Subject: robot for spraying wall putty

Hello,

We finish the inside walls and ceilings of new flats. Skilled sprayers are hard to find, and the work is heavy and dusty. We want a battery robot that drives itself round a room and sprays wall putty or latex paint. We would take 200 a year.

It must spray walls and ceilings up to 3.3 m high, yet pass unfinished door openings 900 mm wide and 2,100 mm high. The site hoist limits it to 650 kg without putty. Floors are bare concrete, uneven by up to 20 mm from wheel to wheel, with ramps of 10 %. Between rooms it should do at least 0.4 m/s.

Our putty needs 20 MPa at the pump, and everything under pressure must stand 25 MPa. We need at least 2.2 L/min and at least 50 L on board. Filling is from our mixer's hose, with a DN 40 dry-break coupling. The material sets, so the whole circuit is rinsed daily.

It should run 4 hours on a battery at an average of 1.15 kW. Our chargers are 48 V. The spray head must come off at an ISO 9409-1-50-4-M6 face, which our other tools share.

People work in the same rooms. It must stop when it touches someone, and closing gaps within reach must leave room for a finger (25 mm, ISO 13854).

We aim at a works cost of 35,000 euros each, with no more than 40,000 euros for tooling in all. Your plant is, I understand, a normal machinery builder's: fabrication, machining, coating and assembly, with outside suppliers for castings, forgings, mouldings, extrusions, gears, rubber and electronics.

Regards,
Head of site equipment

**Design reasoning**

**What one room asks of the machine**

The door and the ceiling pull against each other: a body under 2.1 m must put a gun near 3.3 m. A full hopper adds about 100 kg to the 570 kg machine, so I size the drive for 670 kg. On a 10 % ramp that takes 660 N, plus about 200 N of rolling resistance. The worst load on the lift and mast is the arm stretched out level.

**Moving along a wall without turning**

Two fixed driven wheels with castors would be cheapest, but such a robot must turn to change its distance from the wall. A 780 mm square body sweeps 1,100 mm and cannot turn in a 900 mm opening. All four wheels are therefore steered.

Only two need traction, on opposite corners. Each hub gearmotor gives 105 N m on a 100 mm radius, so the pair pushes 2.1 kN against the 0.86 kN needed. Leaving out two more motors, drives and slip rings serves the cost aim.

Turning a standing wheel takes about 0.7 × 2.5 kN × 18 mm = 32 N m. The steering motor's 23 N m through 18 and 74 teeth gives about 90 N m after losses. A crossed roller bearing, 80 × 165 × 22, carries each wheel's side load in one row.

Four wheels on a rigid frame would leave one hanging. The front pair sits on a 20 mm steel rocker with a central pin. Over the 470 mm track, 20 mm of unevenness is 2.4°; the stops allow 3.35°.

**Reaching 3.3 m from a low body**

A long arm alone would need about 2.3 m of reach, and 3.3 kg of tool and hose would load its shoulder with 74 N m before its own weight. A single-stage lift of 1,170 mm, with guide blocks 275 mm apart, needs some 1,525 mm of rail. Starting 700 mm above the floor, it ends at 2,225 mm, above the door. Started at the deck it would pass, but it would stand some 80 mm above the cabinets, with the arm on a bracket some 300 mm above its guides.

So the lift has two stages of 585 mm. A 25 × 10 ball screw raises the first; two leaf chains over a sheave make the carriage travel twice as far. The screw carries the stage once and the carriage with arm twice: (41 + 2 × 39) kg, or 1.2 kN. The motor's 2.4 N m through a 2:1 belt gives 2.6 kN after losses. A 3.2 N m brake on the screw itself holds 2.0 kN if the belt breaks.

The mast is two 50 × 30 × 5 tubes. The stretched arm bends them with about 230 N m, which is some 20 MPa. The rail seats are milled after welding, because weld distortion would bind the blocks.

**An arm with three joint sizes**

One joint size throughout would hang shoulder-sized reducers on the wrist. I use barrels of 120, 98 and 76 mm, each with a hollow 100:1 strain wave reducer, frameless motor and brake.

| Axis | Needs | Rated / peak |
|---|---|---|
| Base | acceleration only | 87 / 157 N m |
| Shoulder, arm level | about 96 N m | 87 / 157 N m |
| Elbow | about 41 N m | 52 / 107 N m |
| Wrist joints, worst | about 10.7 N m | 10 / 28 N m |

These rest on estimated link masses. The shoulder and wrist exceed their ratings in the extreme poses, which the arm may pass through but not hold. The mean torque of a spraying cycle must be worked out; if it exceeds them too, the next reducer size is needed, despite its weight.

**Putty at 20 MPa**

A pump left outside the room would drag a hose through every door, so hopper and pump ride along. The hopper is round, 288 mm across, so that a stirrer passes evenly round the wall, and a scraper over the 35° floor out to 120 of its 141 mm radius; a square tank would keep dead corners.

A 25 mm piston with 42 mm stroke at 120 rpm delivers 2.47 L/min. Its 18 mm rod takes about half the area, so both strokes deliver. At 25 MPa the rod carries 6.4 kN. At 20 MPa the crank needs about 109 N m at its worst angle and 66 on average, before friction; the gearmotor gives 108 rated and 220 at peak.

The wet metal parts are stainless steel, with carbide valve seats. At 25 MPa the cylinder, 60 outside and at most 28 inside, sees up to 39 MPa of hoop stress, the foot valve's 34 mm chamber about 49, and the outlet's cross bore roughly 110.

**Power, leads and stopping**

A 48 V, 105 Ah pack holds 5.0 kWh; four hours at 1.15 kW take 4.6. Leads run through the hollow joints, and hose and arm cable share a chain beside the mast at 55 mm radius. Slip rings in the two driven steering bores keep the motor leads from twisting.

Pressure-sensitive edges surround the deck. A lidar in the rear left corner alone would see only the rear and left, and hold the robot to 0.1 m/s the other ways. A second one stands on the front box's right corner, meant to allow 0.5 m/s with any side leading. With the lift down, the corner of the shelf's bracket, 197 mm to the left of this lidar and 79 mm ahead, hides a wedge. At the robot's left side, 695 mm away, the wedge reaches 279 mm ahead of the lidar, or 195 mm ahead of the front edge. The rear lidar looks out through a slot that ends 80 mm to its left and 96 mm ahead. Level with the robot's front edge, 682 mm ahead, it sees nothing nearer than 568 mm to its left, which is 463 mm outside the left edge. Behind the right end of the rear edge, 63 mm stay hidden. Runs to the left therefore start with 470 mm at 0.1 m/s, and all others with 200 mm. The stop circuit drops the contactors and also disables the wheel, lift and pump drives and the arm controller, because a sinking lift can feed the drives behind open contactors.

**Making 200 a year on 40,000 euros of tooling**

Dies for the five arm links would use up the tooling budget. They are sand cast in A356 with 4.5 mm walls, then machined. Gear cases are cast likewise. Deck, cabinets and doors are steel, laser-cut or punched and then bent; the 650 kg limit leaves room for steel, which welds and costs less than aluminium. The lift's stage is a sawn aluminium extrusion, whose one die replaces milling a metre-long channel. Hubs and joint parts are turned, gears hobbed, the hopper rolled with a spun cone. The gun's cover is printed from nylon powder, which needs no mould.

Motors, reducers, bearings, rails, screw, battery, lidars, drives, valves and filters are bought.

**Building and servicing**

Deck, frames and mast are welded and coated. Wheel modules go in from below, then hopper, pump, drives and lift, then cabinets. The arm is put together on the bench from joint cartridges, its leads threaded as it grows, and then set on its foot. The hose follows; the battery and the front door come last.

For service, the six wheel drives slide out on one drawer. The hopper lid lifts off after four thumb screws, and the pump's foot valve comes out sideways.

**Check against the brief**

- Door opening: to be tested with the lower edge on. 780 mm over the edges, about 790 over the hub motors or 800 while they steer; the lower edge makes it 860, which leaves 20 mm a side. About 2,000 high.
- Mass up to 650 kg: 570 kg by design; the sum of estimates is nearer 590. To be weighed.
- Spraying at 3.3 m: met in geometry. A level gun stands at 3.12 m; tilted up about 18° it covers the top strip, and pointed upward its tip can reach 3.45 m. How far down the wall the arm reaches past the robot's own front is to be tested.
- 20 MPa and 2.2 L/min: to be tested, with putty and with latex paint. The displacement gives 2.47 before valve losses.
- 50 L: met, about 55 L to the return port.
- 25 MPa: to be pressure-tested. The hose, at 31 MPa, is the lowest-rated bought part. At peak torque the gearmotor could reach some 40 MPa in mid-stroke, and more near the stroke's ends, so a relief valve is needed unless the return valve proves to open unaided.
- 4 hours: to be tested. It uses 91 % of a new pack, so ageing will shorten it. Once it has lost 8 %, the pack must be replaced.
- Driving itself: not shown; the software has to be proved.
- 0.4 m/s: the wheels do 0.5 m/s, after the first 470 mm to the left or 200 mm any other way, but not yet safely. Braking with 2.1 kN then takes 40 mm, and the edges are 17 to 24 mm deep. The lidars report only to the computer, and the rear one looks over a sill 878 mm high. Safety-rated scanners near the floor must join the stop circuit.
- Ramps and 20 mm unevenness: met for thrust, with 2.1 kN against 0.86, and the rocker takes 27 mm. Tipping has to be worked out before release, across the ramp and with lift and arm out, as only the rear wheels resist roll until the rocker meets a stop. At sharp steps a round leg would touch anything over 10 mm beside a driven wheel. Leg and motor flange are therefore cut flat 75 mm below the axle, which leaves 25 mm, or over 21 with the rocker at its stop. Their joint has seven screws, as the eighth would lie in the part cut off.
- Stopping on contact: missed at the two driven corners, on the arm and on the lift; elsewhere to be tested. The driven hub motors stand about 5 mm outside the safety edges, lower down. A lower edge must wrap both driven corners outside their 800 mm sweep; 30 mm a side makes 860 mm. At full tilt the rocker swings the front motor about 10 mm further out, so whether edge and bracket fit into those 30 mm is to be checked. The arm and the lift have no contact sensors; sensing a touch from their motor currents has yet to be proved. Failing that, the arm needs a pressure-sensitive skin, at some load on its shoulder.
- Finger gap: 28 mm where the stage closes on the mast. Rubber stops 15 mm high would leave only 15 mm at either end of travel, so those of stage and carriage are 30 mm high. That leaves 25 mm under the foot's screw heads and 26 under the carriage's guide blocks, and costs each stage 15 mm of travel. The rubber's give takes from both, so the screw heads must be sunk and the stops' height worked out again. Missed in the opening in front of the lift: the carriage's side arms and the stage's foot sink to about 13 mm from the sloping sheet behind the battery, and a hand fits in while the lift is up. A pressure-sensitive edge under those arms and the stage's foot, and up the arms' fronts, cut back to make room, must stop the lift; its speed there has to be worked out. So have the arm's own closing gaps.
- 48 V and tool face: met, by the 48 V pack and by four M6 on a 50 mm circle. The buyer must say whether his chargers suit the pack's cells, and which make of DN 40 coupling to match.
- Daily rinsing: to be tested. A spinning nozzle in the hopper lid and a drain valve serve it.
- Cost and tooling: not costed; the 35,000 and 40,000 euros need suppliers' prices before release. Two driven wheels, bent sheet and sand castings serve them.

Other weak spots: the drive legs clear the floor by only 25 mm beside the wheels, so rubble must be swept. The front lidar stands in the overspray, and its window must be wiped. The battery weighs 45 kg and needs two people.

The model that follows still lacks the lower edge at the driven corners, the edge under the lift's moving parts, the sunk screw heads under the stage's foot and the safety scanners. I won't release it without all four, proven pressure relief at the pump, and a proven touch stop on the arm and lift.

design.py (build123d, millimetres) builds the pieces and their assembly, and ends with product, the parts list, where each made piece names the folder of its shop programs. Its other words: bodies: what moves as one, the first standing still; joins: how the copies of a body hold; joints: a tree, each at 0 in the pose drawn; stops: copies that meet at the end of a range; loops: pins that close a linkage; couples: gears, screws, belts and cables; rolls: how it runs on the floor; cables: drawn only; order: each copy with the way it comes from, and how far; show: about six seconds of the product at work; along: threaded on before the wire is fixed; yearly: how many are made in a year; spec: the ratings, loads, sizes and flows of such a product; drives: what moves each axis; tools: tool points with their payload. Part 1 of 7:

FILE: design.py
"""Wall putty spraying robot: four steered wheels, a two-stage lift, a six-axis arm and an airless spray circuit.

x points to the robot's right, y to its front (the arm's side), z up. Pieces of the chassis and the lift are drawn about the
middle of the deck; those of wheel modules, doors, arm joints, tool and pump about the axis of their own unit.
"""

import math
from collections import defaultdict
from contextlib import contextmanager
from types import SimpleNamespace

from build123d import *


# ---- Threads and screws (ISO 261, 273, 4762, 7380, 10642)
PITCH = {2.5: 0.45, 3: 0.5, 4: 0.7, 5: 0.8, 6: 1, 8: 1.25, 10: 1.5, 12: 1.75, 16: 1.5, 20: 1, 24: 1.5}
CLEAR = {2.5: 2.9, 3: 3.4, 4: 4.5, 5: 5.5, 6: 6.6, 8: 9, 10: 11}
CAP_HEAD = {2.5: 4.5, 3: 5.5, 4: 7, 5: 8.5, 6: 10, 8: 13, 10: 16}
KEY = {2.5: 2, 3: 2.5, 4: 3, 5: 4, 6: 5, 8: 6, 10: 8}
CLINCH_HOLE, CLINCH_BODY = {3: 4.2, 4: 5.4}, {3: (6.3, 1.5), 4: (7.9, 2)}  # self-clinching nuts, for sheet
RIVET_NUT = {4: (6, 10, 4.5), 6: (9, 14.5, 6.5)}  # for tube: hole, length, thread
SUNK_HEAD = 2.24  # times the thread
X, Y, Z = Vector(1, 0, 0), Vector(0, 1, 0), Vector(0, 0, 1)
CUT = Mode.SUBTRACT
BEND = 3.3  # the radius of a cable's bend, in diameters

# ---- Body
HALF_W, HALF_L, WAIST, RIGHT_TOP, TOP = 365, 372, 830, 1391, 1750
BUMPER_HALF, BUMPER_H = 390, 15
EDGE_LEAD_HOLE, EDGE_LEAD_RISE, EDGE_LEADS = 7, 11, {"side": 290, "rear": 40, "front": -315}  # where each safety edge's lead goes in, along its sill or wall
DECK_DRAINS, DECK_DRAIN_D = ((-82, -135), (82, -135)), 30
DECK_T, DECK_Z, DECK_STEP, DECK_X, DECK_Y, DECK_BEND = 10, 303, 41, 378, 382, 16
RAMP = (64, 196)
FRONT_DECK_Z = DECK_Z + DECK_STEP
PAD_T = 20  # rear axle plate, rocker and stop blocks
PAD_Z = DECK_Z - DECK_T - PAD_T
AXLE_PLATE_FRONT = -96
GUARD_T, GUARD_LEG, GUARD_H, GUARD_SCREWS = 3, 112, 24, (35, 96)
BOX_Y, BOX_Z, BOX_T, BOX_END_T, BOX_COVER_T = (-80, 62), 70, 5, 8, 3
BOX_X = HALF_W - BOX_COVER_T
BOX_MIDDLE = sum(BOX_Y) / 2
HANDLE_SPAN, HANDLE_Z = 76, 171
SPINE_HALF, SPINE_Z, SPINE_T = 52, 160, 4
PIVOT_Z, PIVOT_D, BRACKET_T, BRACKET_Y = 255, 20, 12, (212, DECK_Y)  # the rear bracket and the pin
PIVOT_BLOCK_HALF, BUSH_D, BUSH_FLANGE, BUSH_L, SHIM_T = 35, 25, 2, 25, 2  # the shims are picked to suit the welded brackets
PIVOT_BLOCK_Y = (BRACKET_Y[0] + SHIM_T + BUSH_FLANGE + 0.2, BRACKET_Y[1] - BRACKET_T - SHIM_T - BUSH_FLANGE - 0.2)
ROCKER_X, ROCKER_Y, ROCKER_TILT = 360, (115, 366), 3.35
STOP_BLOCK_W = 28

# ---- Wheel modules
TRACK, BASE, WHEEL_D, RIM_D = 235, 240, 200, 160
WHEEL_W = {"Drive": 70, "Idler": 50}
MODULES = {"rear left": (-1, -1, 135), "rear right": (1, -1, 225), "front left": (-1, 1, 45), "front right": (1, 1, 135)}  # side, end, bearing of the steering motor
MODULE, GEAR_TEETH, PINION_TEETH, BACKLASH = 3, 74, 18, 0.15
GEAR_CENTRES = MODULE * (GEAR_TEETH + PINION_TEETH) / 2
CASE_D, CASE_Z, CASE_WALL, CASE_FLOOR, CASE_EAR, CASE_LUG_CIRCLE, CASE_DRAFT, CASE_STOCK = 246, 207, 5.5, 9, 82, 260, 1.5, 2
SLEW_BORE, SLEW_D, SLEW_H, SLEW_RACE, SLEW_INNER_CIRCLE, SLEW_OUTER_CIRCLE = 80, 165, 22, 124, 97, 148
SLEW_Z = PAD_Z - SLEW_H
CENTRING_D, CENTRING_T, CENTRING_Z = 238, 6, PAD_Z - 6.2  # the ring that centres the bearing in the gear case
GEAR_Z, GEAR_W = 230, 19
TABLE_D, TABLE_Z, TABLE_BORE, SEAL_D = 190, 205, 58, 204
LEG_Y, LEG_T, LEG_TOP, LEG_PITCH = 37, 15, 62, 45
LUG_X, LUG_W, LUG_L, LUG_SCREW_Y = 41, 30, 27, 69  # the drive leg's lugs
CHANNEL_W, CHANNEL_H, CHANNEL_R, CHANNEL_END, HUB_PLUG = 22, 15, 8, 88, (74, 102)  # the hub motor's cables leave under the turntable
SLIP_RING_D, SLIP_RING_Z, SLIP_RING_CIRCLE, TORQUE_ARM_W, TORQUE_ARM_R, TORQUE_ARM_TURN = 57, (206, 280, 289), 69, 20, 72, 45  # in the driven modules' bores
TORQUE_ARM_PLAY = 1  # the arm floats in its notch, so that it puts no side load on the slip ring's bearings
FORK_SLOT_R, FORK_SLOT_W, FORK_SLOT_ARC = 52, 14, 56
DRIVE_LEG_D, FORK_LEG_D, HUB_DRIVE_D, HUB_DRIVE_CIRCLE, HUB_OUTPUT_CIRCLE = 180, 144, 130, 160, 76
HUB_FLANGE_T, HUB_WEB_Y, TRACTION_END = 8, 27, 155
LEG_CLEARANCE = 25  # the drive leg and its motor's flange are cut flat so far above the floor
STEER_SHAFT, STEER_CIRCLE, STEER_PILOT, STEER_KEY, STEER_FRAME = 14, 52, 40, 5, 60
IDLER_BEARING = (20, 47, 14)  # 6204
RING_PRESS, BUSH_PRESS, PIN_PRESS, SEAL_PRESS = 0.02, 0.04, 0.03, 0.3  # interference of an outer ring that turns (N7), of a bush (r6), a dowel pin and a lip seal
TYRE_GAP = 0.15  # filled by the adhesive

# ---- Frame, cabinets and doors
TUBE, TUBE_WALL, SKIN = 25, 2, 2
POST_X, REAR_Y, FRAME_FRONT = HALF_W - TUBE / 2, TUBE / 2 - HALF_L, 48
FRONT_Y, OPEN_X, OPEN_Y = FRAME_FRONT - TUBE / 2, HALF_W - TUBE, (TUBE - HALF_L, FRAME_FRONT - TUBE)
SILL_TOP, RAIL_UNDER = DECK_Z + TUBE, WAIST - TUBE
TOP_PLATE_T = 3
RIGHT_RAIL_UNDER = RIGHT_TOP - TOP_PLATE_T - TUBE
CABINET_X, CABINET_Y, CABINET_FLOOR_T, BAR_T = -114, 70, 3, 15  # the cabinet's wall stands 8 off the lift's stage, for the weldments' errors
INNER_X = CABINET_X - TUBE / 2
TALL_DOOR_Y, TALL_DOOR_Z = (-355, 50), (853, 1733)
NICHE_Y, NICHE_Z, NICHE_ARM = -160, 1052, 30
SLOT_Z, SLOT_X, SLOT_Y = (878, 937), 50, -196
NOTCH_X, NOTCH_Z = 238, 1362
STRIP_W, STRIP_T, STRIP_PITCH, STRIP_TOP_SCREW = 28, 4, 111, 1292
FRONT_BOX_R, FRONT_DOOR_X, FRONT_DOOR_Z = 25, 322, (392, 785)
WELL_X, WELL_Y, WELL_LAP = 212, (155, 335), 22  # the dark cover on the front box's top, and how far it laps the opening
APRON_FOOT, APRON_LIP = (98, 676), 14  # y and z of the lower edge of the cover's apron
HOOD_X, HOOD_FRONT, HOOD_REAR = (223, 350), 72, (-272, -212)
GAUGE_D, GAUGE_RISE = 48, (72, 154)
DOOR_GAP, DOOR_DEPTH, PIN_D, PIN_IN, PIN_DEPTH = 3, 18, 6, 17, 10  # the pins
PIN_SEAT_D = PIN_D - 0.02  # a dowel reamer's size: the press alone keeps a door's pins from dropping
PIN_BLOCK, PIN_BLOCK_Y, PIN_BLOCK_SCREWS_Y = 16, (7, 67), (17, 57)
LATCH_IN, LATCH_W, LATCH_L, LATCH_DROP, LATCH_HOLE, STRIKE_T = 48, 28, 125, 35, 24, 4
LOUVRE_L, LOUVRE_W, LOUVRE_H, LOUVRE_PITCH, LOUVRE_ROWS, LOUVRE_FIRST = 36, 10, 4, (51, 17.5), 21, 50
LAMP_SIDE, LAMP_T, LIGHT_BAR = 118, 12, (128, 14, 4)
RECESS_DEPTH, BUTTON_HOLE = 18, 22.3
DOOR_RECESS, DOOR_BUTTONS = (261, 80), (-90, -35, 23, 82)
REAR_RECESS, REAR_BUTTONS = (74, 128), (30, -28)
BUTT_HINGE_Z, BUTT_HINGE = (65, 336), (46, 50, 4)

# ---- Lift
STAGE_STROKE = 585  # the carriage travels twice as far
FINGER_GAP = 28  # where the stage closes on the mast; ISO 13854 asks 25, and a soft skirt hides the gap
MAST_X, MAST_Y, MAST_SECTION = 70, (-44, -4), (50, 30, 5)  # MAST_Y: the back of the posts, and the seat of the rails
RAIL_PAD_W, RAIL_PAD_T, RAIL_SHOULDER, RAIL_SEAT_Z, RAIL_SEAT_R = 30, 12, 2, 680, 8
RAIL_W, RAIL_H, RAIL_SINK, RAIL_PITCH, RAIL_END, GUIDE_H, BLOCK_HOLES = 20, 17.5, 8.5, 60, 12, 30, (16, 18)
RAIL_Z, STAGE_RAIL_L, STAGE_RAIL_X = 700, 860, 60
STAGE_BLOCKS_Z, CARRIAGE_BLOCKS_Z = (742, 1017), (755, 868)
WEB_Y = (MAST_Y[1] + GUIDE_H, MAST_Y[1] + GUIDE_H + 12)
STAGE_HALF, STAGE_FLANGE_T, STAGE_Y, STAGE_Z, END_PLATE_T = 106, 9, (-20, 62), (690, 1686), 12
MAST_TOP = STAGE_Z[1] - FINGER_GAP
MAST_RAIL_L, MAST_HEAD_Z = MAST_TOP - RAIL_Z, (1420, 1525)
CHAIN_HOOD_Z, SKIRT_LAP = MAST_HEAD_Z[1] + FINGER_GAP, 20
TIE_T, TIE_X, TIE_Y, TIE_Z = 4, -72, -82, (1448, 1497)  # the tie between mast and cabinet, and its screws
CARRIAGE_Y, CARRIAGE_HALF, CARRIAGE_Z = (WEB_Y[1] + GUIDE_H, WEB_Y[1] + GUIDE_H + 12), 92, 720
CHEEK_T, SHELF_T, SHELF_Z, SHELF_Y = 10, 20, 925, (95, 390)
COVER_Y, COVER_HALF = CARRIAGE_Y[1] + 2, 89
SCREW_Y, SCREW_D, SCREW_LEAD, SCREW_Z = -10, 25, 10, (815, 1640)
NUT_BLOCK_Z, NUT_D, NUT_CIRCLE, NUT_FLANGE_T, MAST_HEAD_T = (1430, 1510), 40, 51, 12, 10
BUFFER_D, BUFFER_H = 16, 30  # high enough to leave room for a finger
BRAKE_D, BRAKE_H, BRAKE_CIRCLE, BRAKE_SINK, BRAKE_HUB_D, BRAKE_HUB_H, BRAKE_SHAFT, BRAKE_KEY = 68, 28, 56, 5, 28, 26, 15, 5
SHEAVE_Y, SHEAVE_Z, SHEAVE_R, SHEAVE_HALF, LEAF_CHAIN_X, SHEAVE_BEARING = 46, 1595, 28, 30, 23, (12, 28, 8)
LEAF_CHAIN_H, SHEAVE_RIM, SHEAVE_GROOVE, ADJUSTER_RISE = 8, 60, 9, 8  # for chain AL322; the tread is five pitches across (ISO 4347)
BELT_PITCH, BELT_TEETH, BELT_W, BELT_Z = 5, (24, 48), 15, 1709
BELT_SETTING, WASHER_T = 2, 3  # the motor shifts so far either way to tension the belt
LIFT_MOTOR, LIFT_MOTOR_FRAME = (167, 38), 80
CAP_X, CAP_Y = (-STAGE_HALF, 213), (-54, 94)
SIDE_COVER_Z, CHAIN_PANEL_Y = (935, 1532), MAST_Y[0] - MAST_HEAD_T
CHAIN_X, CHAIN_Y, CHAIN_H, CHAIN_PITCH, CHAIN_LOOP_Z, CHAIN_ENDS_Z = (265, 327), (-38, 72), 30, 47, 1630, (1440, 985)
CHAIN_PANEL_X = (100, CHAIN_X[1] + 8)
EYE, EYE_D, EYE_HOLE, SHELF_BRACKET_T = (346, 886), 36, 20, 3  # y and z of the eyes at the shelf's front corners

# ---- Arm: the mouth of each joint's housing, and the three sizes of joint
ARM_Y, BASE_TOP, FOOT_D, FOOT_T, FOOT_CIRCLE = 312, 954, 160, 12, 140
SHOULDER, ELBOW, WRIST, WRIST_Y, WRIST_MOUTH, TOOL_MOUTH, TOOL_Z = (237, 1030), (232, 1448), (243, 1845), 191, 1895, 141, 1947
UPPER_ARM_Y, UPPER_ARM_SHAPE = 176, [(108, 1030), (108, 1070), (102, 1125), (82, 1235), (87, 1340), (90, 1410), (90, 1448)]
FOREARM_Y, FOREARM_SHAPE = 290, [(69, 1568), (66, 1608), (64, 1650), (65, 1698), (67.5, 1747), (69, 1796), (69, 1845)]
ELBOW_CURVES = [(233, 1497), (254, 1497), (254.5, 1497), (254.5, 1530)], [(233, 1399), (292, 1399), (326, 1425), (326, 1530)]  # Bezier points of the bend, inside and outside
SHELL_WALL, SEAM, LEDGE, RIM, RATIO, GLUE_GAP = 4.5, 1, 12, 8, 100, 0.05
LARGE = SimpleNamespace(name="Large", size=25, barrel=120, flange=110, circle=102, m=4, count=8, screw=16, body=88, seat=-21, face=-6, reducer=-44, output=74, output_circle=56, output_m=5,
                        case=94, stator=85, stack=13, gap=63, rotor=51, heads=5.5, bearing=6805, rings=(25, 37, 7), brake=71, brake_h=13, brake_circle=60, post_circle=82,
                        hub=108, hub_h=15, hub_rim=10, seal=96, neck_m=5, neck_screw=18, neck_room=92, tube=(18, 14), cable=6, rated=87, peak=157, speed=150, grams=(1350, 400, 20))
MEDIUM = SimpleNamespace(name="Medium", size=20, barrel=98, flange=90, circle=83, m=3, count=8, screw=16, body=72, seat=-19, face=-6, reducer=-38, output=60, output_circle=46, output_m=5,
                         case=77, stator=70, stack=10, gap=51, rotor=40, heads=5, bearing=6804, rings=(20, 32, 7), brake=56, brake_h=13, brake_circle=46, post_circle=66,
                         hub=86, hub_h=15, hub_rim=10, seal=78, neck_m=5, neck_screw=18, neck_room=78, tube=(14, 11), cable=5, rated=52, peak=107, speed=150, grams=(780, 230, 12))
SMALL = SimpleNamespace(name="Small", size=14, barrel=76, flange=70, circle=63, m=3, count=6, screw=12, body=53, seat=-15, face=-4, reducer=-29, output=44, output_circle=32, output_m=4,
                        case=57, stator=50, stack=8, gap=35, rotor=28, heads=4, bearing=6802, rings=(15, 24, 5), brake=40, brake_h=9, brake_circle=33, post_circle=49,
                        hub=66, hub_h=12, hub_rim=8, seal=60, neck_m=4, neck_screw=12, neck_room=54, tube=(10, 8), cable=4, rated=10, peak=28, speed=180, grams=(340, 90, 5))
HOSE_D, HOSE_BEND, CLAMP_H, CLAMP_BAND, CLAMP_EAR, CLAMP_SINK, CLAMP_GAP, LINER_T = 11, 50, 34, 5, 9, 4, 1.5, 1.5
CLAMPS = {"Upper arm": (UPPER_ARM_Y, *UPPER_ARM_SHAPE[3], 135), "Forearm": (FOREARM_Y, *FOREARM_SHAPE[2], 90)}  # y, diameter, z, bearing of the ear

# ---- Spray tool
TOOL_FLANGE_L, TOOL_TUBE_D, TOOL_TUBE_L, TOOL_TUBE_WALL, TOOL_PLATE_T, TOOL_SKIN, WEB_T, WEB_FLOOR = 41, 70, 119, 2.5, 6, 1, 8, 4
TOOL_BOX_X, TOOL_BOX_FRONT, TOOL_BOX_Z = (-5, 100), -180, (1912, 2000)
GUN_COVER_X, GUN_COVER_Y, GUN_COVER_Z, GUN_WALL, GUN_COVER_SCREW_Y, GUN_HOSE_X, GUN_SLEEVE = (-70, -5), (-177, -45), (1915, 1965), 1.5, -96, -55, (28, 65)
GUN_X, GUN_Y, GUN_H, NEEDLE_X, NEEDLE_Z, SEAL_T, ELBOW_DIP = (-40, -5), (-175, -133), 25, -25, 1943, 1.5, 12
NEEDLE_D, NEEDLE_LIFT, SOLENOID, SOLENOID_Y, PLUNGER_D, PLUNGER_Y, TIP_END = 1.6, 1.5, (40, 36), (-106, -50), 18, (-110, -74), -250

HOPPER, HOPPER_D, HOPPER_T, HOPPER_Z, COLLAR_BORE, COLLAR_T, HOPPER_POST_SPAN = (62, -201), 288, 1.5, (470, 1385), 264, 6, 124
CONE_Z, CONE_FLAT, CONE_SLOPE, CONE_LIP = 420, 70, 35, 9
LID_T, LID_RING_T, FILL, FILL_D, LEVEL_SENSOR, PADDLES = 5, 8, (78, 45), 70, (-12, -78), (580, 800, 1020)
FILL_PORT_Z, FILL_PORT_D, RINSE = 1250, 48, (-75, -30)
STIRRER_D, STIRRER_BORE, STIRRER_Z, JOURNAL_D, SOCKET_D, SOCKET_TOP, DRIVE_SLOT = 16, 11, (460, 1330), 10, 26, 1368, (5, 14)
BRIDGE_HALF, BRIDGE_W, BRIDGE_TOP, BRIDGE_T, FOOT_BUSH, SCRAPER_R, SCRAPER_GAP = 27, 26, 449, 3, (14, 15, 3), (36, 120), 5
STRAINER_Z, FERRULE_Z, FERRULE_D, SUCTION_BORE, SUCTION_HOSE_D = 340, 398, 50.5, 25, 33
STRAINER_X, STRAINER_HALF, SCREEN_Z, DRAIN_Y = 76, 30, 358, -99  # the screen comes out over the rear door's sill
SUCTION_JOINTS_X = (118, 165)  # the suction hose's two clamps, from the hopper's axis
G1, G_HALF = (33.25, 2.309), (20.96, 1.814)  # pipe threads ISO 228: diameter, pitch
BULKHEAD_X, BULKHEAD_FRONT, BULKHEAD_TOP = (209, 215), -20, 1000
PUMP_X, PUMP_PLATE_T, PUMP_STANDOFF, CRANK_Z, THROW, CONROD_L, CONROD_T = 283, 15, 31, 750, 21, 110, 16
ROD_D, PISTON_D, CYLINDER_D, CYLINDER_Z, INLET_Z, PUMP_CIRCLE, OUTLET_Z, PISTON_Z = 18, 25, 60, (385, 525), 318, 47, 484, 416
FOOT_FLANGE_D, FOOT_FLANGE_T, FOOT_VALVE_CIRCLE = 90, (12, 20), 76  # the flanges of the cylinder and of the inlet housing
CROSSHEAD_D, CROSSHEAD_Z, GUIDE_Z, WRIST_PIN_D, CRANK_PIN_D, ROD_PIN_Z = 34, (590, 656), (610, 666), 12, 20, 602
ROD_PIN_D, ROD_PIN_L, PIN_RING_D, PIN_RING_WIRE, BIG_END_D = 10, 28, 30.5, 1.6, 26  # the big end takes a needle bearing HK2016
PIPE_D, PIPE_WALL, PIPE_BEND, PIPE_SOCKET, UNION_L = 10, 2, 20, 14, 28  # rigid pipes from pump to filter and from filter to filter

PANEL_W, PANEL_H, PANEL_T, PANEL_GAP, PANEL_CENTRE = 360, 640, 4, 8, (-168, 1395)
DRIVE_WALL_X, DRIVE_WALL_T, EAR_T, EAR_L, BOARD_GAP, BOARD_T = -133, 4, 3, 12, 8, 1.6
TRAY_T, TRAY_X, TRAY_HALF, TRAY_FRONT_Z, WHEEL_DRIVE_X, TRAY_GUIDE = 6, -256, 43, 222, range(-150, 301, 90), (10, 6)
DOCK_X, DOCK_T, DOCK_TOP, DOCK_NOSE, DOCK_NOSE_Z = -260, 5, 190, (44, 70), 140
BOX_CABLE_X, BOX_CABLE_Z, DECK_CABLE_HOLES, FLOOR_WINDOW = (-290, 0), 225, ((-TRACK, -BASE), (TRACK, BASE), (-240, -10), (-300, -10)), (-245, -61)
FLOOR_WINDOW_SIZE, CROSSING_SIZE, TRIM_T, TRIM_LIP = (164, 146, 20), (36, 132, 12), 1.5, 3.5  # width, height and corner radius of two cable windows
BATTERY_X, BATTERY_Y, BATTERY_Z, BATTERY_TRAY_T, BATTERY_RAIL_X, BATTERY_RAIL_Y = 280, (104, 320), (398, 668), 4, 170, (200, 344)
LIDAR_CENTRE, LIDAR_WINDOW_Z, LIDAR_PLUG_Z, FAN, FAN_T = (-285, -292), (872, 905), 855, 120, 38
IO_BOARD, POWER_BOARD, BOARD_EDGE = (130, 90), (130, 70), 4
SENSOR_BOX = (30, 44, 20)


# ================================================================ Places and features


def at(x, y, z, out=Z, across=None):
    """A place on a face; out is the face's outward normal."""
    return Plane((x, y, z), x_dir=across or (Y if abs(out.X) > 0.9 else X), z_dir=out).location


def ring(circle, count, z, out=Z, start=0, centre=(0, 0)):
    """Places on a bolt circle about Z."""
    turns = [math.radians(start + k * 360 / count) for k in range(count)]
    return [at(centre[0] + circle / 2 * math.cos(a), centre[1] + circle / 2 * math.sin(a), z, out) for a in turns]


def radial(d, count, z, start=0):
    """Places round a cylinder, each looking outward."""
    return [Rot(0, 0, start + k * 360 / count) * at(d / 2, 0, z, X) for k in range(count)]


def within(frame, places):
    return [frame * place for place in places]


def deeper(places, depth):
    """The same places on the next face down."""
    return [place * Pos(0, 0, -depth) for place in places]


def block(x0, x1, y0, y1, z0, z1, mode=Mode.ADD, r=0):
    """A block between faces; r rounds its upright edges."""
    with BuildSketch(Plane.XY.offset(min(z0, z1))) as outline:
        with Locations(((x0 + x1) / 2, (y0 + y1) / 2)):
            RectangleRounded(abs(x1 - x0), abs(y1 - y0), r) if r else Rectangle(abs(x1 - x0), abs(y1 - y0))
    extrude(outline.sketch, abs(z1 - z0), mode=mode)


def plate(plane, corners, thickness, mode=Mode.ADD):
    """An outline of corners (u, v) or (u, v, radius), extruded along the plane's normal."""
    with BuildSketch(plane) as outline:
        Polygon(*[c[:2] for c in corners], align=None)
        for u, v, r in [c for c in corners if len(c) == 3]:
            fillet(outline.vertices().sort_by_distance((u, v, 0))[0], r)
    extrude(outline.sketch, thickness, dir=plane.z_dir, mode=mode)


def turned(profile, mode=Mode.ADD, place=Location()):
    """A body of revolution about Z from corners (diameter, z) or (diameter, z, radius)."""
    with BuildSketch(Plane(place * Plane.XZ.location)) as half:
        Polygon(*[(c[0] / 2, c[1]) for c in profile], align=None)
        for d, z, r in [c for c in profile if len(c) == 3]:
            fillet(half.vertices().sort_by_distance((d / 2, z, 0))[0], r)
    revolve(half.sketch, Axis(place.position, Plane(place).z_dir), mode=mode)


def sleeve(outer, inner, z0, z1, mode=Mode.ADD, place=Location()):
    turned([(inner, z0), (outer, z0), (outer, z1), (inner, z1)], mode, place)


def bosses(places, d, height):
    with Locations(*places):
        Cylinder(d / 2, height, align=(Align.CENTER, Align.CENTER, Align.MIN))


def holes(places, d, depth):
    with Locations(*places):
        Cylinder(d / 2, depth, align=(Align.CENTER, Align.CENTER, Align.MAX), mode=CUT)


def windows(places, width, height, depth, r):
    with BuildSketch(*[Plane(place) for place in places]) as outline:
        RectangleRounded(width, height, r)
    extrude(outline.sketch, -depth, mode=CUT)


def tapped(places, m, depth):
    """Blind threads, drilled three pitches deeper."""
    holes(places, m, depth)
    holes(places, round(m - PITCH[m], 1), depth + 3 * PITCH[m])


def countersunk(places, m, depth):
    holes(places, CLEAR[m], depth)
    with Locations(*places):
        Cone(CLEAR[m] / 2, SUNK_HEAD * m / 2, (SUNK_HEAD * m - CLEAR[m]) / 2, align=(Align.CENTER, Align.CENTER, Align.MAX), mode=CUT)


def rivet_holes(places, m, depth):
    """Sunk just enough for a rivet nut's reduced head."""
    hole = RIVET_NUT[m][0]
    holes(places, hole, depth)
    with Locations(*places):
        Cone(hole / 2, hole / 2 + 0.5, 0.5, align=(Align.CENTER, Align.CENTER, Align.MAX), mode=CUT)


def wall_section(path, t, r):
    """The outline of a wall that lies left of a path of corners, with inside radius r."""
    points = [Vector(*p) for p in path]
    ways = [(b - a).normalized() for a, b in zip(points, points[1:])]
    left = [Z.cross(way) for way in ways]
    other = [p + (a + b) * t / (1 + a.dot(b)) for p, a, b in zip(points, [left[0], *left], [*left, left[-1]])]
    inward = [a.cross(b).Z > 0 for a, b in zip(ways, ways[1:])]
    near = [path[0], *[(p.X, p.Y, r + t * turn) for p, turn in zip(points[1:], inward)], path[-1]]
    far = [(other[0].X, other[0].Y), *[(p.X, p.Y, r + t * (not turn)) for p, turn in zip(other[1:], inward)], (other[-1].X, other[-1].Y)]
    return near + far[::-1]


def bent(plane, path, t, length, r=None):
    """Sheet of thickness t, bent along a path and extruded."""
    plate(plane, wall_section(path, t, r or t), length)


def flange(a, b, out, up, leg, t):
    """A right-angled flange on the sheet's edge a to b (points on its outer face): it bends round toward up and stands leg high."""
    a, b = Vector(a), Vector(b)
    start = a if (b - a).dot(out.cross(up)) > 0 else b
    with BuildSketch(Plane(start, x_dir=out, z_dir=out.cross(up))) as section:
        with BuildLine():
            RadiusArc((0, 0), (2 * t, 2 * t), -2 * t)
            Polyline((2 * t, 2 * t), (2 * t, leg), (t, leg), (t, 2 * t))
            RadiusArc((t, 2 * t), (0, t), t)
            Line((0, t), (0, 0))
        make_face()
    extrude(section.sketch, (b - a).length, dir=out.cross(up))


def pan(x0, x1, y0, y1, z, up, leg, t):
    """A sheet with its outer face at z and four flanges; the sizes are over the flanges."""
    a, b, c, d = x0 + 2 * t, x1 - 2 * t, y0 + 2 * t, y1 - 2 * t
    block(a, b, c, d, z, z + up.Z * t)
    for start, end, out in (((a, c), (b, c), -Y), ((b, c), (b, d), X), ((b, d), (a, d), Y), ((a, d), (a, c), -X)):
        flange((*start, z), (*end, z), out, up, leg, t)


def box_tube(w, h, wall, length, start=Location()):
    with BuildSketch(Plane(start)) as section:
        RectangleRounded(w, h, 1.5 * wall)
        RectangleRounded(w - 2 * wall, h - 2 * wall, 0.5 * wall, mode=CUT)
    extrude(section.sketch, length)


def across_x(x):
    """Sketch plane with y and z, looking along +x."""
    return Plane.YZ.offset(x)


def across_y(y):
    """Sketch plane with x and z; it extrudes toward -y."""
    return Plane.XZ.offset(-y)


def level(z):
    return Plane.XY.offset(z)


# ================================================================ Standard parts


def make_screw(kind, m, length):
    head = {"Cap": [(CAP_HEAD[m], 0), (CAP_HEAD[m], 0.9 * m), (CAP_HEAD[m] - 0.2 * m, m), (0, m)],
            "Button": [(1.75 * m + 0.6, 0), (1.75 * m + 0.6, 0.1 * m), (1.5 * m, 0.38 * m), (0.95 * m, 0.55 * m), (0, 0.55 * m)],
            "Countersunk": [(SUNK_HEAD * m, 0), (0, 0)]}[kind]
    neck = -(SUNK_HEAD - 1) * m / 2 if kind == "Countersunk" else 0
    with BuildPart() as screw:
        turned([(0, -length), (m, -length), (m, neck), *head])
        with BuildSketch(level(head[-1][1])):
            RegularPolygon(KEY[m] / 2 * (1 if kind == "Cap" else 0.8), 6, major_radius=False)
        extrude(amount=-0.4 * m, mode=CUT)
    return screw.part


def make_ring(outer, inner, height):
    """Washers, seals, bushes and other plain rings, standing on z = 0."""
    with BuildPart() as piece:
        sleeve(outer, inner, 0, height)
    return piece.part


def make_dowel(d, length):
    with BuildPart() as pin:
        turned([(0, 0), (0.85 * d, 0), (d, 0.15 * d), (d, length - 0.15 * d), (0.85 * d, length), (0, length)])
    return pin.part


def make_stud(m, length):
    with BuildPart() as stud:
        bosses([at(0, 0, 0, -Z)], m, length)
    return stud.part


def make_bearing_inner_ring(bore, outside, width):
    return make_ring(bore + 0.32 * (outside - bore), bore, width)


def make_bearing_outer_ring(bore, outside, width):
    shield, race = bore + 0.32 * (outside - bore) + 0.2, bore + 0.72 * (outside - bore)
    with BuildPart() as outer:
        turned([(shield, 0.3), (race, 0.3), (race, 0), (outside, 0), (outside, width), (race, width), (race, width - 0.3), (shield, width - 0.3)])
    return outer.part


def make_hexagon(flats, height, bore=0, stud=0, stud_length=0, depth=None):
    """Nuts and standoffs, standing on z = 0; a stud points down."""
    with BuildPart() as piece:
        with BuildSketch():
            RegularPolygon(flats / 2, 6, major_radius=False)
        extrude(amount=height)
        if stud:
            bosses([at(0, 0, 0, -Z)], stud, stud_length)
        if bore:
            holes([at(0, 0, height)], bore, depth or height)
    return piece.part


def make_clinch_nut(m):
    body, height = CLINCH_BODY[m]
    with BuildPart() as nut:
        turned([(m, -0.9), (CLINCH_HOLE[m], -0.9), (CLINCH_HOLE[m], 0), (body, 0), (body, height), (m, height)])
    return nut.part


def make_rivet_nut(m):
    hole, length, threaded = RIVET_NUT[m]
    with BuildPart() as nut:
        turned([(m + 0.7, 0), (hole + 1, 0), (hole, -0.5), (hole, -length), (m, -length), (m, threaded - length), (m + 0.7, threaded - length)])
    return nut.part


def make_grommet(hole, bore, t):
    """The panel lies between z = -t and 0; the tapered lip is pushed through it."""
    with BuildPart() as grommet:
        turned([(bore, 2), (hole + 4, 2, 1), (hole + 4, 0), (hole, 0), (hole, -t), (hole + 0.4 * (hole - bore), -t), (hole - 1, -t - 2), (bore, -t - 2)])
    return grommet.part


def make_edge_trim(width, height, r, t):
    """A rubber channel round a window; the panel lies between z = -t and 0."""
    with BuildPart() as trim:
        for grow, low, top, mode in ((0, -t, 0, Mode.ADD), (TRIM_LIP, 0, TRIM_T, Mode.ADD), (TRIM_LIP, -t - TRIM_T, -t, Mode.ADD), (-TRIM_T, -t - TRIM_T, TRIM_T, CUT)):
            block(-width / 2 - grow, width / 2 + grow, -height / 2 - grow, height / 2 + grow, low, top, mode, r + grow)
    return trim.part


def make_key(width, length):
    """Parallel key DIN 6885 A, along Z from the origin; x is its height."""
    with BuildPart() as key:
        with BuildSketch(across_x(0)):
            with Locations((0, length / 2)):
                SlotOverall(length, width, rotation=90)
        extrude(amount=width)
    return key.part


# ================================================================ Chassis


def module_frame(name):
    """The steering axis on the floor; x points to the steering motor."""
    side, end, bearing = MODULES[name]
    return Pos(side * TRACK, end * BASE, 0) * Rot(0, 0, bearing)


def steering_motor_frame(name):
    """Its plugs, on +y, look toward the middle of the robot."""
    return module_frame(name) * Pos(GEAR_CENTRES, 0, 0) * Rot(0, 0, 180 * (name != "front right"))


def slew_screws(z):
    return ring(SLEW_OUTER_CIRCLE, 6, z, start=15)


def case_screws(z):
    return ring(CASE_LUG_CIRCLE, 4, z)[1:]


def module_holes(names, z, depth):
    for name in names:
        holes(within(module_frame(name), slew_screws(z)), CLEAR[8], depth)


def torque_notch(name):
    """Takes the torque arm of a module's slip ring."""
    windows([module_frame(name) * Rot(0, 0, TORQUE_ARM_TURN) * at(TORQUE_ARM_R - 8, 0, PAD_Z + PAD_T)], 24, TORQUE_ARM_W + TORQUE_ARM_PLAY, PAD_T, 3)


REAR_MODULES, FRONT_MODULES = ("rear left", "rear right"), ("front left", "front right")
DECK_PATH = [(-DECK_Y, DECK_Z), (RAMP[0], DECK_Z), (RAMP[1], FRONT_DECK_Z), (DECK_Y, FRONT_DECK_Z)]
DECK_HOLES = [at(x, y, DECK_Z if y < RAMP[0] else FRONT_DECK_Z) for x, y in DECK_CABLE_HOLES]


def make_deck():
    with BuildPart() as deck:
        bent(across_x(-DECK_X), DECK_PATH[::-1], DECK_T, 2 * DECK_X, DECK_BEND)
        module_holes(REAR_MODULES, DECK_Z, DECK_T)
        for name in REAR_MODULES:
            countersunk(within(module_frame(name), case_screws(DECK_Z)), 8, DECK_T)
        holes(DECK_HOLES, 40, DECK_T)
        holes([at(x, y, DECK_Z) for x, y in HOPPER_POSTS], 10, DECK_T)
        holes([at(x, y, DECK_Z) for x, y in STRAINER_FEET], 6, DECK_T)
        holes(deeper(FRONT_BOX_FEET, SKIN), 5, DECK_T)
        holes([at(x, y, DECK_Z) for x, y in DECK_DRAINS], DECK_DRAIN_D + 0.4, DECK_T)
    return deck.part


def make_drain_tube():
    """Leads the wet bay's water through deck and axle plate, and drips clear of both."""
    with BuildPart() as tube:
        sleeve(DECK_DRAIN_D, DECK_DRAIN_D - 2 * TUBE_WALL, PAD_Z - 8, DECK_Z)
    return tube.part


def guard_frame(side, end):
    """A corner of the deck, half way up its guard; x and y run along the two edges, outward."""
    z = (DECK_Z if end < 0 else FRONT_DECK_Z) - DECK_T - PAD_T / 2
    return Pos(side * DECK_X, end * DECK_Y, z) * Rot(0, 0, {(1, 1): 0, (-1, 1): 90, (-1, -1): 180, (1, -1): 270}[side, end])


def guard_screws(proud=0):
    return [at(proud, -s, 0, X) for s in GUARD_SCREWS] + [at(-s, proud, 0, Y) for s in GUARD_SCREWS]


def make_rear_axle_plate():
    with BuildPart() as axle:
        block(-DECK_X, DECK_X, -DECK_Y, AXLE_PLATE_FRONT, PAD_Z, PAD_Z + PAD_T, r=4)
        module_holes(REAR_MODULES, PAD_Z + PAD_T, PAD_T)
        for name in REAR_MODULES:
            holes(within(module_frame(name), case_screws(PAD_Z + PAD_T)), CLEAR[8], PAD_T)
            holes([module_frame(name) * at(0, 0, PAD_Z + PAD_T)], SLEW_RACE + 2, PAD_T)
        for side in (-1, 1):
            tapped(within(guard_frame(side, -1), guard_screws()), 5, 9)
        torque_notch("rear left")
        holes([at(x, y, PAD_Z + PAD_T) for x, y in DECK_DRAINS], DECK_DRAIN_D + 0.4, PAD_T)
    return axle.part


def make_stop_block():
    far, w = -GUARD_LEG, -STOP_BLOCK_W
    with BuildPart() as stop:
        plate(level(-PAD_T / 2), [(0, 0, 4), (far, 0), (far, w), (w, w, 10), (w, far), (0, far)], PAD_T)
        tapped(guard_screws(), 5, 9)
    return stop.part


def make_corner_guard():
    with BuildPart() as guard:
        bent(level(PAD_T / 2 - GUARD_H + 4), [(-GUARD_LEG, 0), (0, 0), (0, -GUARD_LEG)], GUARD_T, GUARD_H - 4, 4)
        holes(guard_screws(GUARD_T), CLEAR[5], GUARD_T)
    return guard.part


def make_side_bumper():
    path = [(-BUMPER_HALF, DECK_Z), *DECK_PATH[1:3], (BUMPER_HALF, FRONT_DECK_Z)]
    with BuildPart() as strip:
        with BuildSketch(across_x(0)) as outline:
            Polygon(*path, *[(y, z + BUMPER_H) for y, z in path[::-1]], align=None)
            for y, z in path[1:3]:
                for up in (0, BUMPER_H):
                    fillet(outline.vertices().sort_by_distance((y, z + up, 0))[0], DECK_BEND + 4)
        extrude(amount=BUMPER_HALF - HALF_W - 1, dir=X)
    return strip.part


def make_end_bumper():
    with BuildPart() as strip:
        block(-HALF_W - 1, HALF_W + 1, HALF_L + 1, BUMPER_HALF, 0, BUMPER_H)
    return strip.part


def make_drive_box_wall():
    with BuildPart() as wall:
        plate(across_y(BOX_T), [(-BOX_X, BOX_Z), (BOX_X, BOX_Z), (BOX_X, DECK_Z - DECK_T), (-BOX_X, DECK_Z - DECK_T)], BOX_T)
        holes([at(x, BOX_T, BOX_CABLE_Z, Y) for x in BOX_CABLE_X], 24, BOX_T)
    return wall.part


def make_drive_box_floor():
    with BuildPart() as floor:
        block(-BOX_X, BOX_X, BOX_Y[0] + BOX_T, BOX_Y[1] - BOX_T, BOX_Z, BOX_Z + BOX_T)
    return floor.part


def box_cover_screws(x):
    return [at(x, y, z, X) for y in (-54, 54) for z in (BOX_Z + 36, PAD_Z - 33)]


def make_drive_box_end():
    """The frame in each end of the box, open at the bottom for the drive tray."""
    half, low, high = (BOX_Y[1] - BOX_Y[0]) / 2 - BOX_T, BOX_Z + BOX_T, DECK_Z - DECK_T
    with BuildPart() as end:
        plate(across_x(BOX_X - BOX_END_T), [(half, low), (half, high), (-half, high), (-half, low), (-45, low), (-45, 255, 8), (45, 255, 8), (45, low)], BOX_END_T)
        holes(box_cover_screws(BOX_X), 5, BOX_END_T)
    return end.part


HANDLE_SCREWS = [at(BOX_X, 0, HANDLE_Z + s * HANDLE_SPAN / 2, -X) for s in (-1, 1)]


def make_drive_box_cover():
    half = (BOX_Y[1] - BOX_Y[0]) / 2
    with BuildPart() as cover:
        plate(across_x(BOX_X), [(-half, BOX_Z, 2), (half, BOX_Z, 2), (half, PAD_Z, 2), (-half, PAD_Z, 2)], BOX_COVER_T)
        holes(box_cover_screws(HALF_W), CLEAR[5], BOX_COVER_T)
        holes(HANDLE_SCREWS, CLEAR[4], BOX_COVER_T)
    return cover.part


def make_bow_handle():
    low, high = HANDLE_Z - HANDLE_SPAN / 2, HANDLE_Z + HANDLE_SPAN / 2
    with BuildPart() as handle:
        bent(across_y(4), [(HALF_W, high - 4), (HALF_W + 14, high - 4), (HALF_W + 14, low + 4), (HALF_W, low + 4)], 8, 8, 2)
        holes(deeper(HANDLE_SCREWS, BOX_COVER_T), 4, 10)
    return handle.part


def make_spine():
    with BuildPart() as spine:
        bent(across_y(BOX_Y[0]), [(-SPINE_HALF, PAD_Z), (-SPINE_HALF, SPINE_Z), (SPINE_HALF, SPINE_Z), (SPINE_HALF, PAD_Z)], SPINE_T, BOX_Y[0] + HALF_L - SPINE_T)
        holes([SPINE_HOLE], 24, SPINE_T)
    return spine.part


def make_spine_end():
    with BuildPart() as end:
        plate(across_y(SPINE_T - HALF_L), [(-SPINE_HALF, PAD_Z), (-SPINE_HALF, SPINE_Z, 2 * SPINE_T), (SPINE_HALF, SPINE_Z, 2 * SPINE_T), (SPINE_HALF, PAD_Z)], SPINE_T)
    return end.part


PIN_SCREWS = [at(x, 0, PIVOT_Z, Y) for x in (-19, 19)]


def make_pivot_bracket():
    top = FRONT_DECK_Z - DECK_T
    with BuildPart() as bracket:
        plate(across_y(0), [(-100, top), (-100, PAD_Z + 4, 10), (-45, PIVOT_Z - 22, 15), (45, PIVOT_Z - 22, 15), (100, PAD_Z + 4, 10), (100, top)], BRACKET_T)
        holes([at(0, 0, PIVOT_Z, Y)], PIVOT_D, BRACKET_T)
        holes(PIN_SCREWS, 5, BRACKET_T)
    return bracket.part


def make_pivot_pin():
    length = BRACKET_Y[1] - BRACKET_Y[0] + BRACKET_T
    with BuildPart() as pin:
        turned([(0, -length), (PIVOT_D - 2, -length), (PIVOT_D - 0.04, 1 - length), (PIVOT_D - 0.04, 0), (52, 0), (52, 4), (51, 4.5), (0, 4.5)])
        holes([at(place.position.X, 0, 4.5) for place in PIN_SCREWS], CLEAR[5], 4.5)
    return pin.part


PIVOT_BLOCK_SCREWS = [at(x, y, PAD_Z + PAD_T) for x in (-24, 24) for y in (250, 340)]


def make_pivot_block():
    with BuildPart() as piece:
        block(-PIVOT_BLOCK_HALF, PIVOT_BLOCK_HALF, *PIVOT_BLOCK_Y, 2 * PIVOT_Z - PAD_Z, PAD_Z)
        holes([at(0, PIVOT_BLOCK_Y[1], PIVOT_Z, Y)], BUSH_D, PIVOT_BLOCK_Y[1] - PIVOT_BLOCK_Y[0])
        tapped(deeper(PIVOT_BLOCK_SCREWS, PAD_T), 10, 18)
    return piece.part


def make_flanged_bush(bore, outer, length, rim):
    """The flange's seat lies on z = 0, the sleeve below."""
    with BuildPart() as bush:
        turned([(bore, rim - length), (outer, rim - length), (outer, 0), (outer + 5, 0), (outer + 5, rim), (bore, rim)])
    return bush.part


def make_rocker():
    rear, front = ROCKER_Y
    half = [(TRACK + 10, rear, 30), (ROCKER_X, rear + 33, 20), (ROCKER_X, front, 8)]
    with BuildPart() as rocker:
        plate(level(PAD_Z), half + [(-x, y, r) for x, y, r in half[::-1]], PAD_T)
        bosses([module_frame(name) * at(GEAR_CENTRES, 0, PAD_Z) for name in FRONT_MODULES], CASE_EAR + 2, PAD_T)
        windows([at(0, BRACKET_Y[0] - BRACKET_T / 2, PAD_Z + PAD_T)], 212, BRACKET_T + 10, PAD_T, 8)
        module_holes(FRONT_MODULES, PAD_Z + PAD_T, PAD_T)
        for name in FRONT_MODULES:
            countersunk(within(module_frame(name), case_screws(PAD_Z + PAD_T)), 8, PAD_T)
            holes([module_frame(name) * at(0, 0, PAD_Z + PAD_T)], SLEW_RACE + 2, PAD_T)
        torque_notch("front right")
        holes(PIVOT_BLOCK_SCREWS, CLEAR[10], PAD_T)
    return rocker.part


# ================================================================ Wheel modules


def gear_case_outside():
    """The case's outside as cast: the drum, the ear for the pinion, and three lugs."""
    with BuildSketch(level(PAD_Z + CASE_STOCK)) as plan:
        Circle(CASE_D / 2)
        with Locations((GEAR_CENTRES, 0)):
            Circle(CASE_EAR / 2)
        with Locations(*case_screws(0)):
            Circle(11)
        fillet([v for v in plan.vertices() if abs(math.hypot(v.X, v.Y) - CASE_D / 2) < 0.01 and abs(v.Y) > 1], 6)
    with BuildPart() as outside:
        extrude(plan.sketch, CASE_Z - PAD_Z - 2 * CASE_STOCK, taper=CASE_DRAFT)
        fillet(outside.edges().group_by(Axis.Z)[0], 5)
    return outside.part


def gear_case_room():
    with BuildSketch(level(PAD_Z + CASE_STOCK)) as plan:
        Circle(CASE_D / 2 - CASE_WALL)
        with Locations((GEAR_CENTRES, 0)):
            Circle(CASE_EAR / 2 - CASE_WALL)
        fillet([v for v in plan.vertices() if abs(v.Y) > 1], 6 + CASE_WALL)
    with BuildPart() as room:
        extrude(plan.sketch, CASE_Z + CASE_FLOOR - PAD_Z - CASE_STOCK, taper=CASE_DRAFT)
        fillet(room.edges().group_by(Axis.Z)[0], 2.5)
    return room.part


SPOT_FACE = 4
STEER_SCREWS = ring(STEER_CIRCLE, 4, CASE_Z + CASE_FLOOR - SPOT_FACE, start=45, centre=(GEAR_CENTRES, 0))


def make_gear_case():
    with BuildPart() as case:
        add(gear_case_outside())
        add(gear_case_room(), mode=CUT)
        block(-CASE_D, CASE_D, -CASE_D, CASE_D, CASE_Z, PAD_Z, Mode.INTERSECT)
        holes([at(0, 0, CASE_Z + CASE_FLOOR)], SEAL_D, CASE_FLOOR)
        holes([at(0, 0, PAD_Z)], CENTRING_D, PAD_Z - CENTRING_Z)
        holes([at(GEAR_CENTRES, 0, CASE_Z + CASE_FLOOR)], STEER_PILOT, CASE_FLOOR)
        holes(deeper(STEER_SCREWS, -SPOT_FACE), 9.5, SPOT_FACE)
        holes(STEER_SCREWS, CLEAR[5], CASE_FLOOR - SPOT_FACE)
        tapped(case_screws(PAD_Z), 8, 18)
    return case.part


def make_centring_ring(stock=0):
    return make_ring(CENTRING_D - 0.2 + 2 * stock, SLEW_D + 0.04 - 2 * stock, CENTRING_T)


def gear_teeth(teeth, z, width):
    """Involute teeth of 20 degrees, one on +x."""
    pitch = MODULE * teeth / 2
    base, root, tip = pitch * math.cos(math.radians(20)), pitch - 1.25 * MODULE, pitch + MODULE
    involute = lambda r: math.tan(a := math.acos(min(base / r, 1))) - a
    half = lambda r: (math.pi * MODULE - BACKLASH) / (4 * pitch) + involute(pitch) - involute(r)
    polar = lambda r, a: (r * math.cos(a), r * math.sin(a))
    with BuildSketch(level(z)) as outline:
        with BuildLine():
            for k in range(teeth):
                a, turn = k * 2 * math.pi / teeth, 2 * math.pi / teeth
                flank = [root + (tip - root) * s for s in (0, 0.25, 0.5, 0.75, 1)]
                Spline(*[polar(r, a - half(r)) for r in flank])
                Line(polar(tip, a - half(tip)), polar(tip, a + half(tip)))
                Spline(*[polar(r, a + half(r)) for r in flank[::-1]])
                ThreePointArc(polar(root, a + half(root)), polar(root, a + turn / 2), polar(root, a + turn - half(root)))
        make_face()
    extrude(outline.sketch, width, dir=Z)


SLIP_RING_SCREWS = ring(SLIP_RING_CIRCLE, 3, SLEW_Z + 8, start=90)


def make_ring_gear():
    with BuildPart() as gear:
        gear_teeth(GEAR_TEETH, GEAR_Z, GEAR_W)
        pilot = SLEW_BORE - 0.03
        turned([(0, GEAR_Z + GEAR_W), (SLEW_RACE - 6, GEAR_Z + GEAR_W), (SLEW_RACE - 6, SLEW_Z), (pilot, SLEW_Z), (pilot, SLEW_Z + 4), (pilot - 2, SLEW_Z + 5), (0, SLEW_Z + 5)])
        turned([(0, GEAR_Z), (TABLE_BORE + 11, GEAR_Z), (TABLE_BORE + 10, GEAR_Z + 0.5), (TABLE_BORE + 10, GEAR_Z + 4), (TABLE_BORE, GEAR_Z + 4), (TABLE_BORE, SLEW_Z + 5), (0, SLEW_Z + 5)], CUT)
        holes(ring(SLEW_INNER_CIRCLE, 6, SLEW_Z), CLEAR[6], SLEW_Z - GEAR_Z)
        tapped(deeper(SLIP_RING_SCREWS, 3), 3, 10)
    return gear.part

def make_pinion():
    with BuildPart() as pinion:
        gear_teeth(PINION_TEETH, GEAR_Z - 1, GEAR_W + 2)
        holes([at(0, 0, GEAR_Z + GEAR_W + 1)], STEER_SHAFT, GEAR_W + 2)
        block(0, STEER_SHAFT / 2 + 2.3, -STEER_KEY / 2, STEER_KEY / 2, GEAR_Z - 1, GEAR_Z + GEAR_W + 1, CUT)
    return pinion.part


def leg_screws(side):
    return [at(x, side * (LEG_Y + LEG_T / 2), GEAR_Z) for x in (-LEG_PITCH, 0, LEG_PITCH)]


def drive_leg_screws():
    """Two in the leg and two in its lugs."""
    return leg_screws(-1)[::2] + [at(side * LUG_X, -LUG_SCREW_Y, GEAR_Z) for side in (-1, 1)]


def turntable_blank():
    pilot = TABLE_BORE + 10 - 0.05
    with BuildPart() as table:
        turned([(TABLE_BORE + 16, TABLE_Z), (TABLE_D - 2, TABLE_Z), (TABLE_D, TABLE_Z + 1), (TABLE_D, GEAR_Z - 2), (TABLE_D - 2, GEAR_Z), (pilot, GEAR_Z), (pilot, GEAR_Z + 2.5),
                (pilot - 1, GEAR_Z + 3), (TABLE_BORE, GEAR_Z + 3), (TABLE_BORE, TABLE_Z + 8)])
    return table.part


def make_turntable(driven=False):
    with BuildPart() as table:
        add(turntable_blank())
        tapped(ring(SLEW_INNER_CIRCLE, 6, GEAR_Z), 6, 16)
        countersunk(drive_leg_screws() if driven else leg_screws(-1) + leg_screws(1), 8, GEAR_Z - TABLE_Z)
        if driven:
            block(-CHANNEL_W / 2, CHANNEL_W / 2, -CHANNEL_END, 0, TABLE_Z, TABLE_Z + CHANNEL_H, CUT, r=CHANNEL_R)
    return table.part


def leg_blank(d, neck):
    """A leg on the -y side of the wheel: a disc about the axle, and a neck up to the turntable."""
    with BuildSketch(across_y(-LEG_Y)) as outline:
        with Locations((0, WHEEL_D / 2)):
            Circle(d / 2)
        Polygon((-neck, WHEEL_D / 2), (neck, WHEEL_D / 2), (LEG_TOP, TABLE_Z), (-LEG_TOP, TABLE_Z), align=None)
    extrude(outline.sketch, LEG_T, dir=-Y)


AXLE = at(0, 0, WHEEL_D / 2, -Y)  # z points to the side of the traction motor


def hub_drive_screws(z):
    """Seven of a ring of eight: the lowest would lie in the part that is cut off."""
    return [place for place in ring(HUB_DRIVE_CIRCLE, 8, z) if place.position.Y > LEG_CLEARANCE - WHEEL_D / 2]


def make_drive_leg():
    with BuildPart() as leg:
        leg_blank(DRIVE_LEG_D, LEG_TOP)
        block(-DRIVE_LEG_D, DRIVE_LEG_D, -LEG_Y - LEG_T, -LEG_Y, 0, LEG_CLEARANCE, CUT)
        holes([AXLE * at(0, 0, LEG_Y + LEG_T)], HUB_DRIVE_D + 0.5, LEG_T)
        holes(within(AXLE, hub_drive_screws(LEG_Y + LEG_T)), 6, LEG_T)
        tapped(deeper(drive_leg_screws()[:2], GEAR_Z - TABLE_Z), 8, 23)
    return leg.part


def make_leg_lug():
    """Welded outside the drive leg's top, for a second row of screws against the overhung wheel."""
    with BuildPart() as lug:
        block(-LUG_W / 2, LUG_W / 2, -LEG_Y - LEG_T - LUG_L, -LEG_Y - LEG_T, TABLE_Z - LEG_T, TABLE_Z)
        holes([at(0, -LUG_SCREW_Y, TABLE_Z)], 8, LEG_T)
    return lug.part


def make_fork_leg():
    with BuildPart() as leg:
        leg_blank(FORK_LEG_D, FORK_LEG_D / 2)
        holes([AXLE * at(0, 0, LEG_Y + LEG_T)], CLEAR[10], LEG_T)
        windows([AXLE * at(x, 40, LEG_Y + LEG_T) for x in (-30, 30)], 18, 62, LEG_T, 8.5)
        with BuildSketch(across_y(-LEG_Y)):
            with BuildLine(mode=Mode.PRIVATE):
                middle = CenterArc((0, WHEEL_D / 2), FORK_SLOT_R, 270 - FORK_SLOT_ARC / 2, FORK_SLOT_ARC)
            SlotArc(middle, FORK_SLOT_W)
        extrude(amount=LEG_T, dir=-Y, mode=CUT)
        tapped(deeper(leg_screws(-1), GEAR_Z - TABLE_Z), 8, 13)
    return leg.part


def make_tyre(kind):
    half = WHEEL_W[kind] / 2
    with BuildPart() as tyre:
        turned([(RIM_D, -half), (WHEEL_D, -half, 7), (WHEEL_D, half, 7), (RIM_D, half)])
    return tyre.part


HUB_SCREWS = ring(HUB_OUTPUT_CIRCLE, 6, -WHEEL_W["Drive"] / 2, -Z)


def make_drive_hub():
    half, rim = WHEEL_W["Drive"] / 2, RIM_D - TYRE_GAP
    with BuildPart() as hub:
        turned([(41, -half), (rim - 2, -half), (rim, 1 - half), (rim, half - 2), (rim - 2, half), (HUB_DRIVE_D + 12, half), (HUB_DRIVE_D + 12, -HUB_WEB_Y, 2), (41, -HUB_WEB_Y), (40, -HUB_WEB_Y - 0.5), (40, 0.5 - half)])
        holes(HUB_SCREWS, CLEAR[8], half - HUB_WEB_Y)
    return hub.part


def make_idler_hub():
    half, rim = WHEEL_W["Idler"] / 2, RIM_D - TYRE_GAP
    seat, width = IDLER_BEARING[1] - RING_PRESS, IDLER_BEARING[2]
    side = [(seat - 6, half - width), (seat, half - width), (seat, half - 0.5), (seat + 1, half), (rim - 2, half), (rim, half - 2)]
    with BuildPart() as hub:
        turned(side + [(d, -z) for d, z in side[::-1]])
    return hub.part


def make_idler_axle():
    bore, _, width = IDLER_BEARING
    inner = WHEEL_W["Idler"] / 2 - width
    side = [(0, LEG_Y), (bore - 1, LEG_Y), (bore - 0.02, LEG_Y - 0.5), (bore - 0.02, inner), (bore + 6, inner)]
    with BuildPart() as axle:
        turned(side + [(d, -z) for d, z in side[::-1]])
        tapped([at(0, 0, LEG_Y), at(0, 0, -LEG_Y, -Z)], 10, 18)
    return axle.part


def make_slewing_bearing_outer_ring():
    with BuildPart() as outer:
        turned([(SLEW_RACE + 0.2, SLEW_Z), (SLEW_D, SLEW_Z), (SLEW_D, PAD_Z), (SLEW_RACE + 0.2, PAD_Z)])
        holes(slew_screws(PAD_Z), 8, SLEW_H)
    return outer.part


def make_slewing_bearing_inner_ring():
    with BuildPart() as inner:
        sleeve(SLEW_RACE, SLEW_BORE, SLEW_Z, PAD_Z)
        holes(ring(SLEW_INNER_CIRCLE, 6, PAD_Z), CLEAR[6], SLEW_H)
        holes(ring(SLEW_INNER_CIRCLE, 6, PAD_Z), 11, 7)
    return inner.part


def make_slip_ring_drum():
    """Turns with the ring gear; its leads leave at the bottom, along the turntable's channel."""
    low, top, _ = SLIP_RING_Z
    with BuildPart() as drum:
        turned([(0, low), (SLIP_RING_D, low), (SLIP_RING_D, top), (20.2, top), (20.2, low + 30), (30.2, low + 30), (30.2, low + 14), (0, low + 14)])
        sleeve(SLEW_BORE - 2, SLIP_RING_D, SLEW_Z + 5, SLEW_Z + 8)
        holes(SLIP_RING_SCREWS, CLEAR[3], 3)
    return drum.part


def make_slip_ring_shaft():
    """Runs on the drum's own bearings; a torque arm keeps it still, and its leads leave at the top."""
    low, top, head = SLIP_RING_Z
    with BuildPart() as shaft:
        turned([(0, low + 14.1), (30, low + 14.1), (30, low + 29.9), (20, low + 29.9), (20, top + 0.1), (40, top + 0.1), (40, head), (0, head)])
        block(0, TORQUE_ARM_R, -TORQUE_ARM_W / 2, TORQUE_ARM_W / 2, top + 3, top + 6, r=3)
        block(25, 2 * TORQUE_ARM_R, 2 - TORQUE_ARM_W / 2, TORQUE_ARM_W / 2 - 2, top + 3, top + 6, CUT, r=3)  # a prong for each flank of the notch
    return shaft.part


def make_steering_motor():
    """Gearbox and servo under the mounting face, which is at the case's floor."""
    half = STEER_FRAME / 2
    with BuildPart() as motor:
        turned([(0, CASE_Z - 57), (STEER_FRAME, CASE_Z - 57), (STEER_FRAME, CASE_Z - 14), (STEER_FRAME + 2, CASE_Z - 14), (STEER_FRAME + 2, CASE_Z), (STEER_PILOT - 0.04, CASE_Z), (STEER_PILOT - 0.04, CASE_Z + 4), (0, CASE_Z + 4)])
        block(-half, half, -half, half, 84, CASE_Z - 57, r=7)
        block(1 - half, half - 1, 1 - half, half - 1, 82, 84, r=7)
        block(-half, half, -half, half, 42, 82, r=7)  # encoder housing
        block(-12, 12, half, half + 12, 60, 125, r=3)  # plugs
        holes([at(0, 0, CASE_Z + 4)], 20.1, 30)
        holes(ring(STEER_CIRCLE, 4, CASE_Z, start=45), 5, 10)
    return motor.part


def make_steering_motor_shaft():
    top = GEAR_Z + GEAR_W + 0.5
    with BuildPart() as shaft:
        turned([(0, CASE_Z - 25.9), (20, CASE_Z - 25.9), (20, GEAR_Z - 1), (STEER_SHAFT - 0.02, GEAR_Z - 1), (STEER_SHAFT - 0.02, top), (0, top)])
        with Locations((STEER_SHAFT / 2 - 3, 0, GEAR_Z + 1)):
            add(make_key(STEER_KEY - 0.02, 16), mode=CUT)  # DIN 6885, P9
        holes([at(0, 0, top)], 5, 14)
    return shaft.part
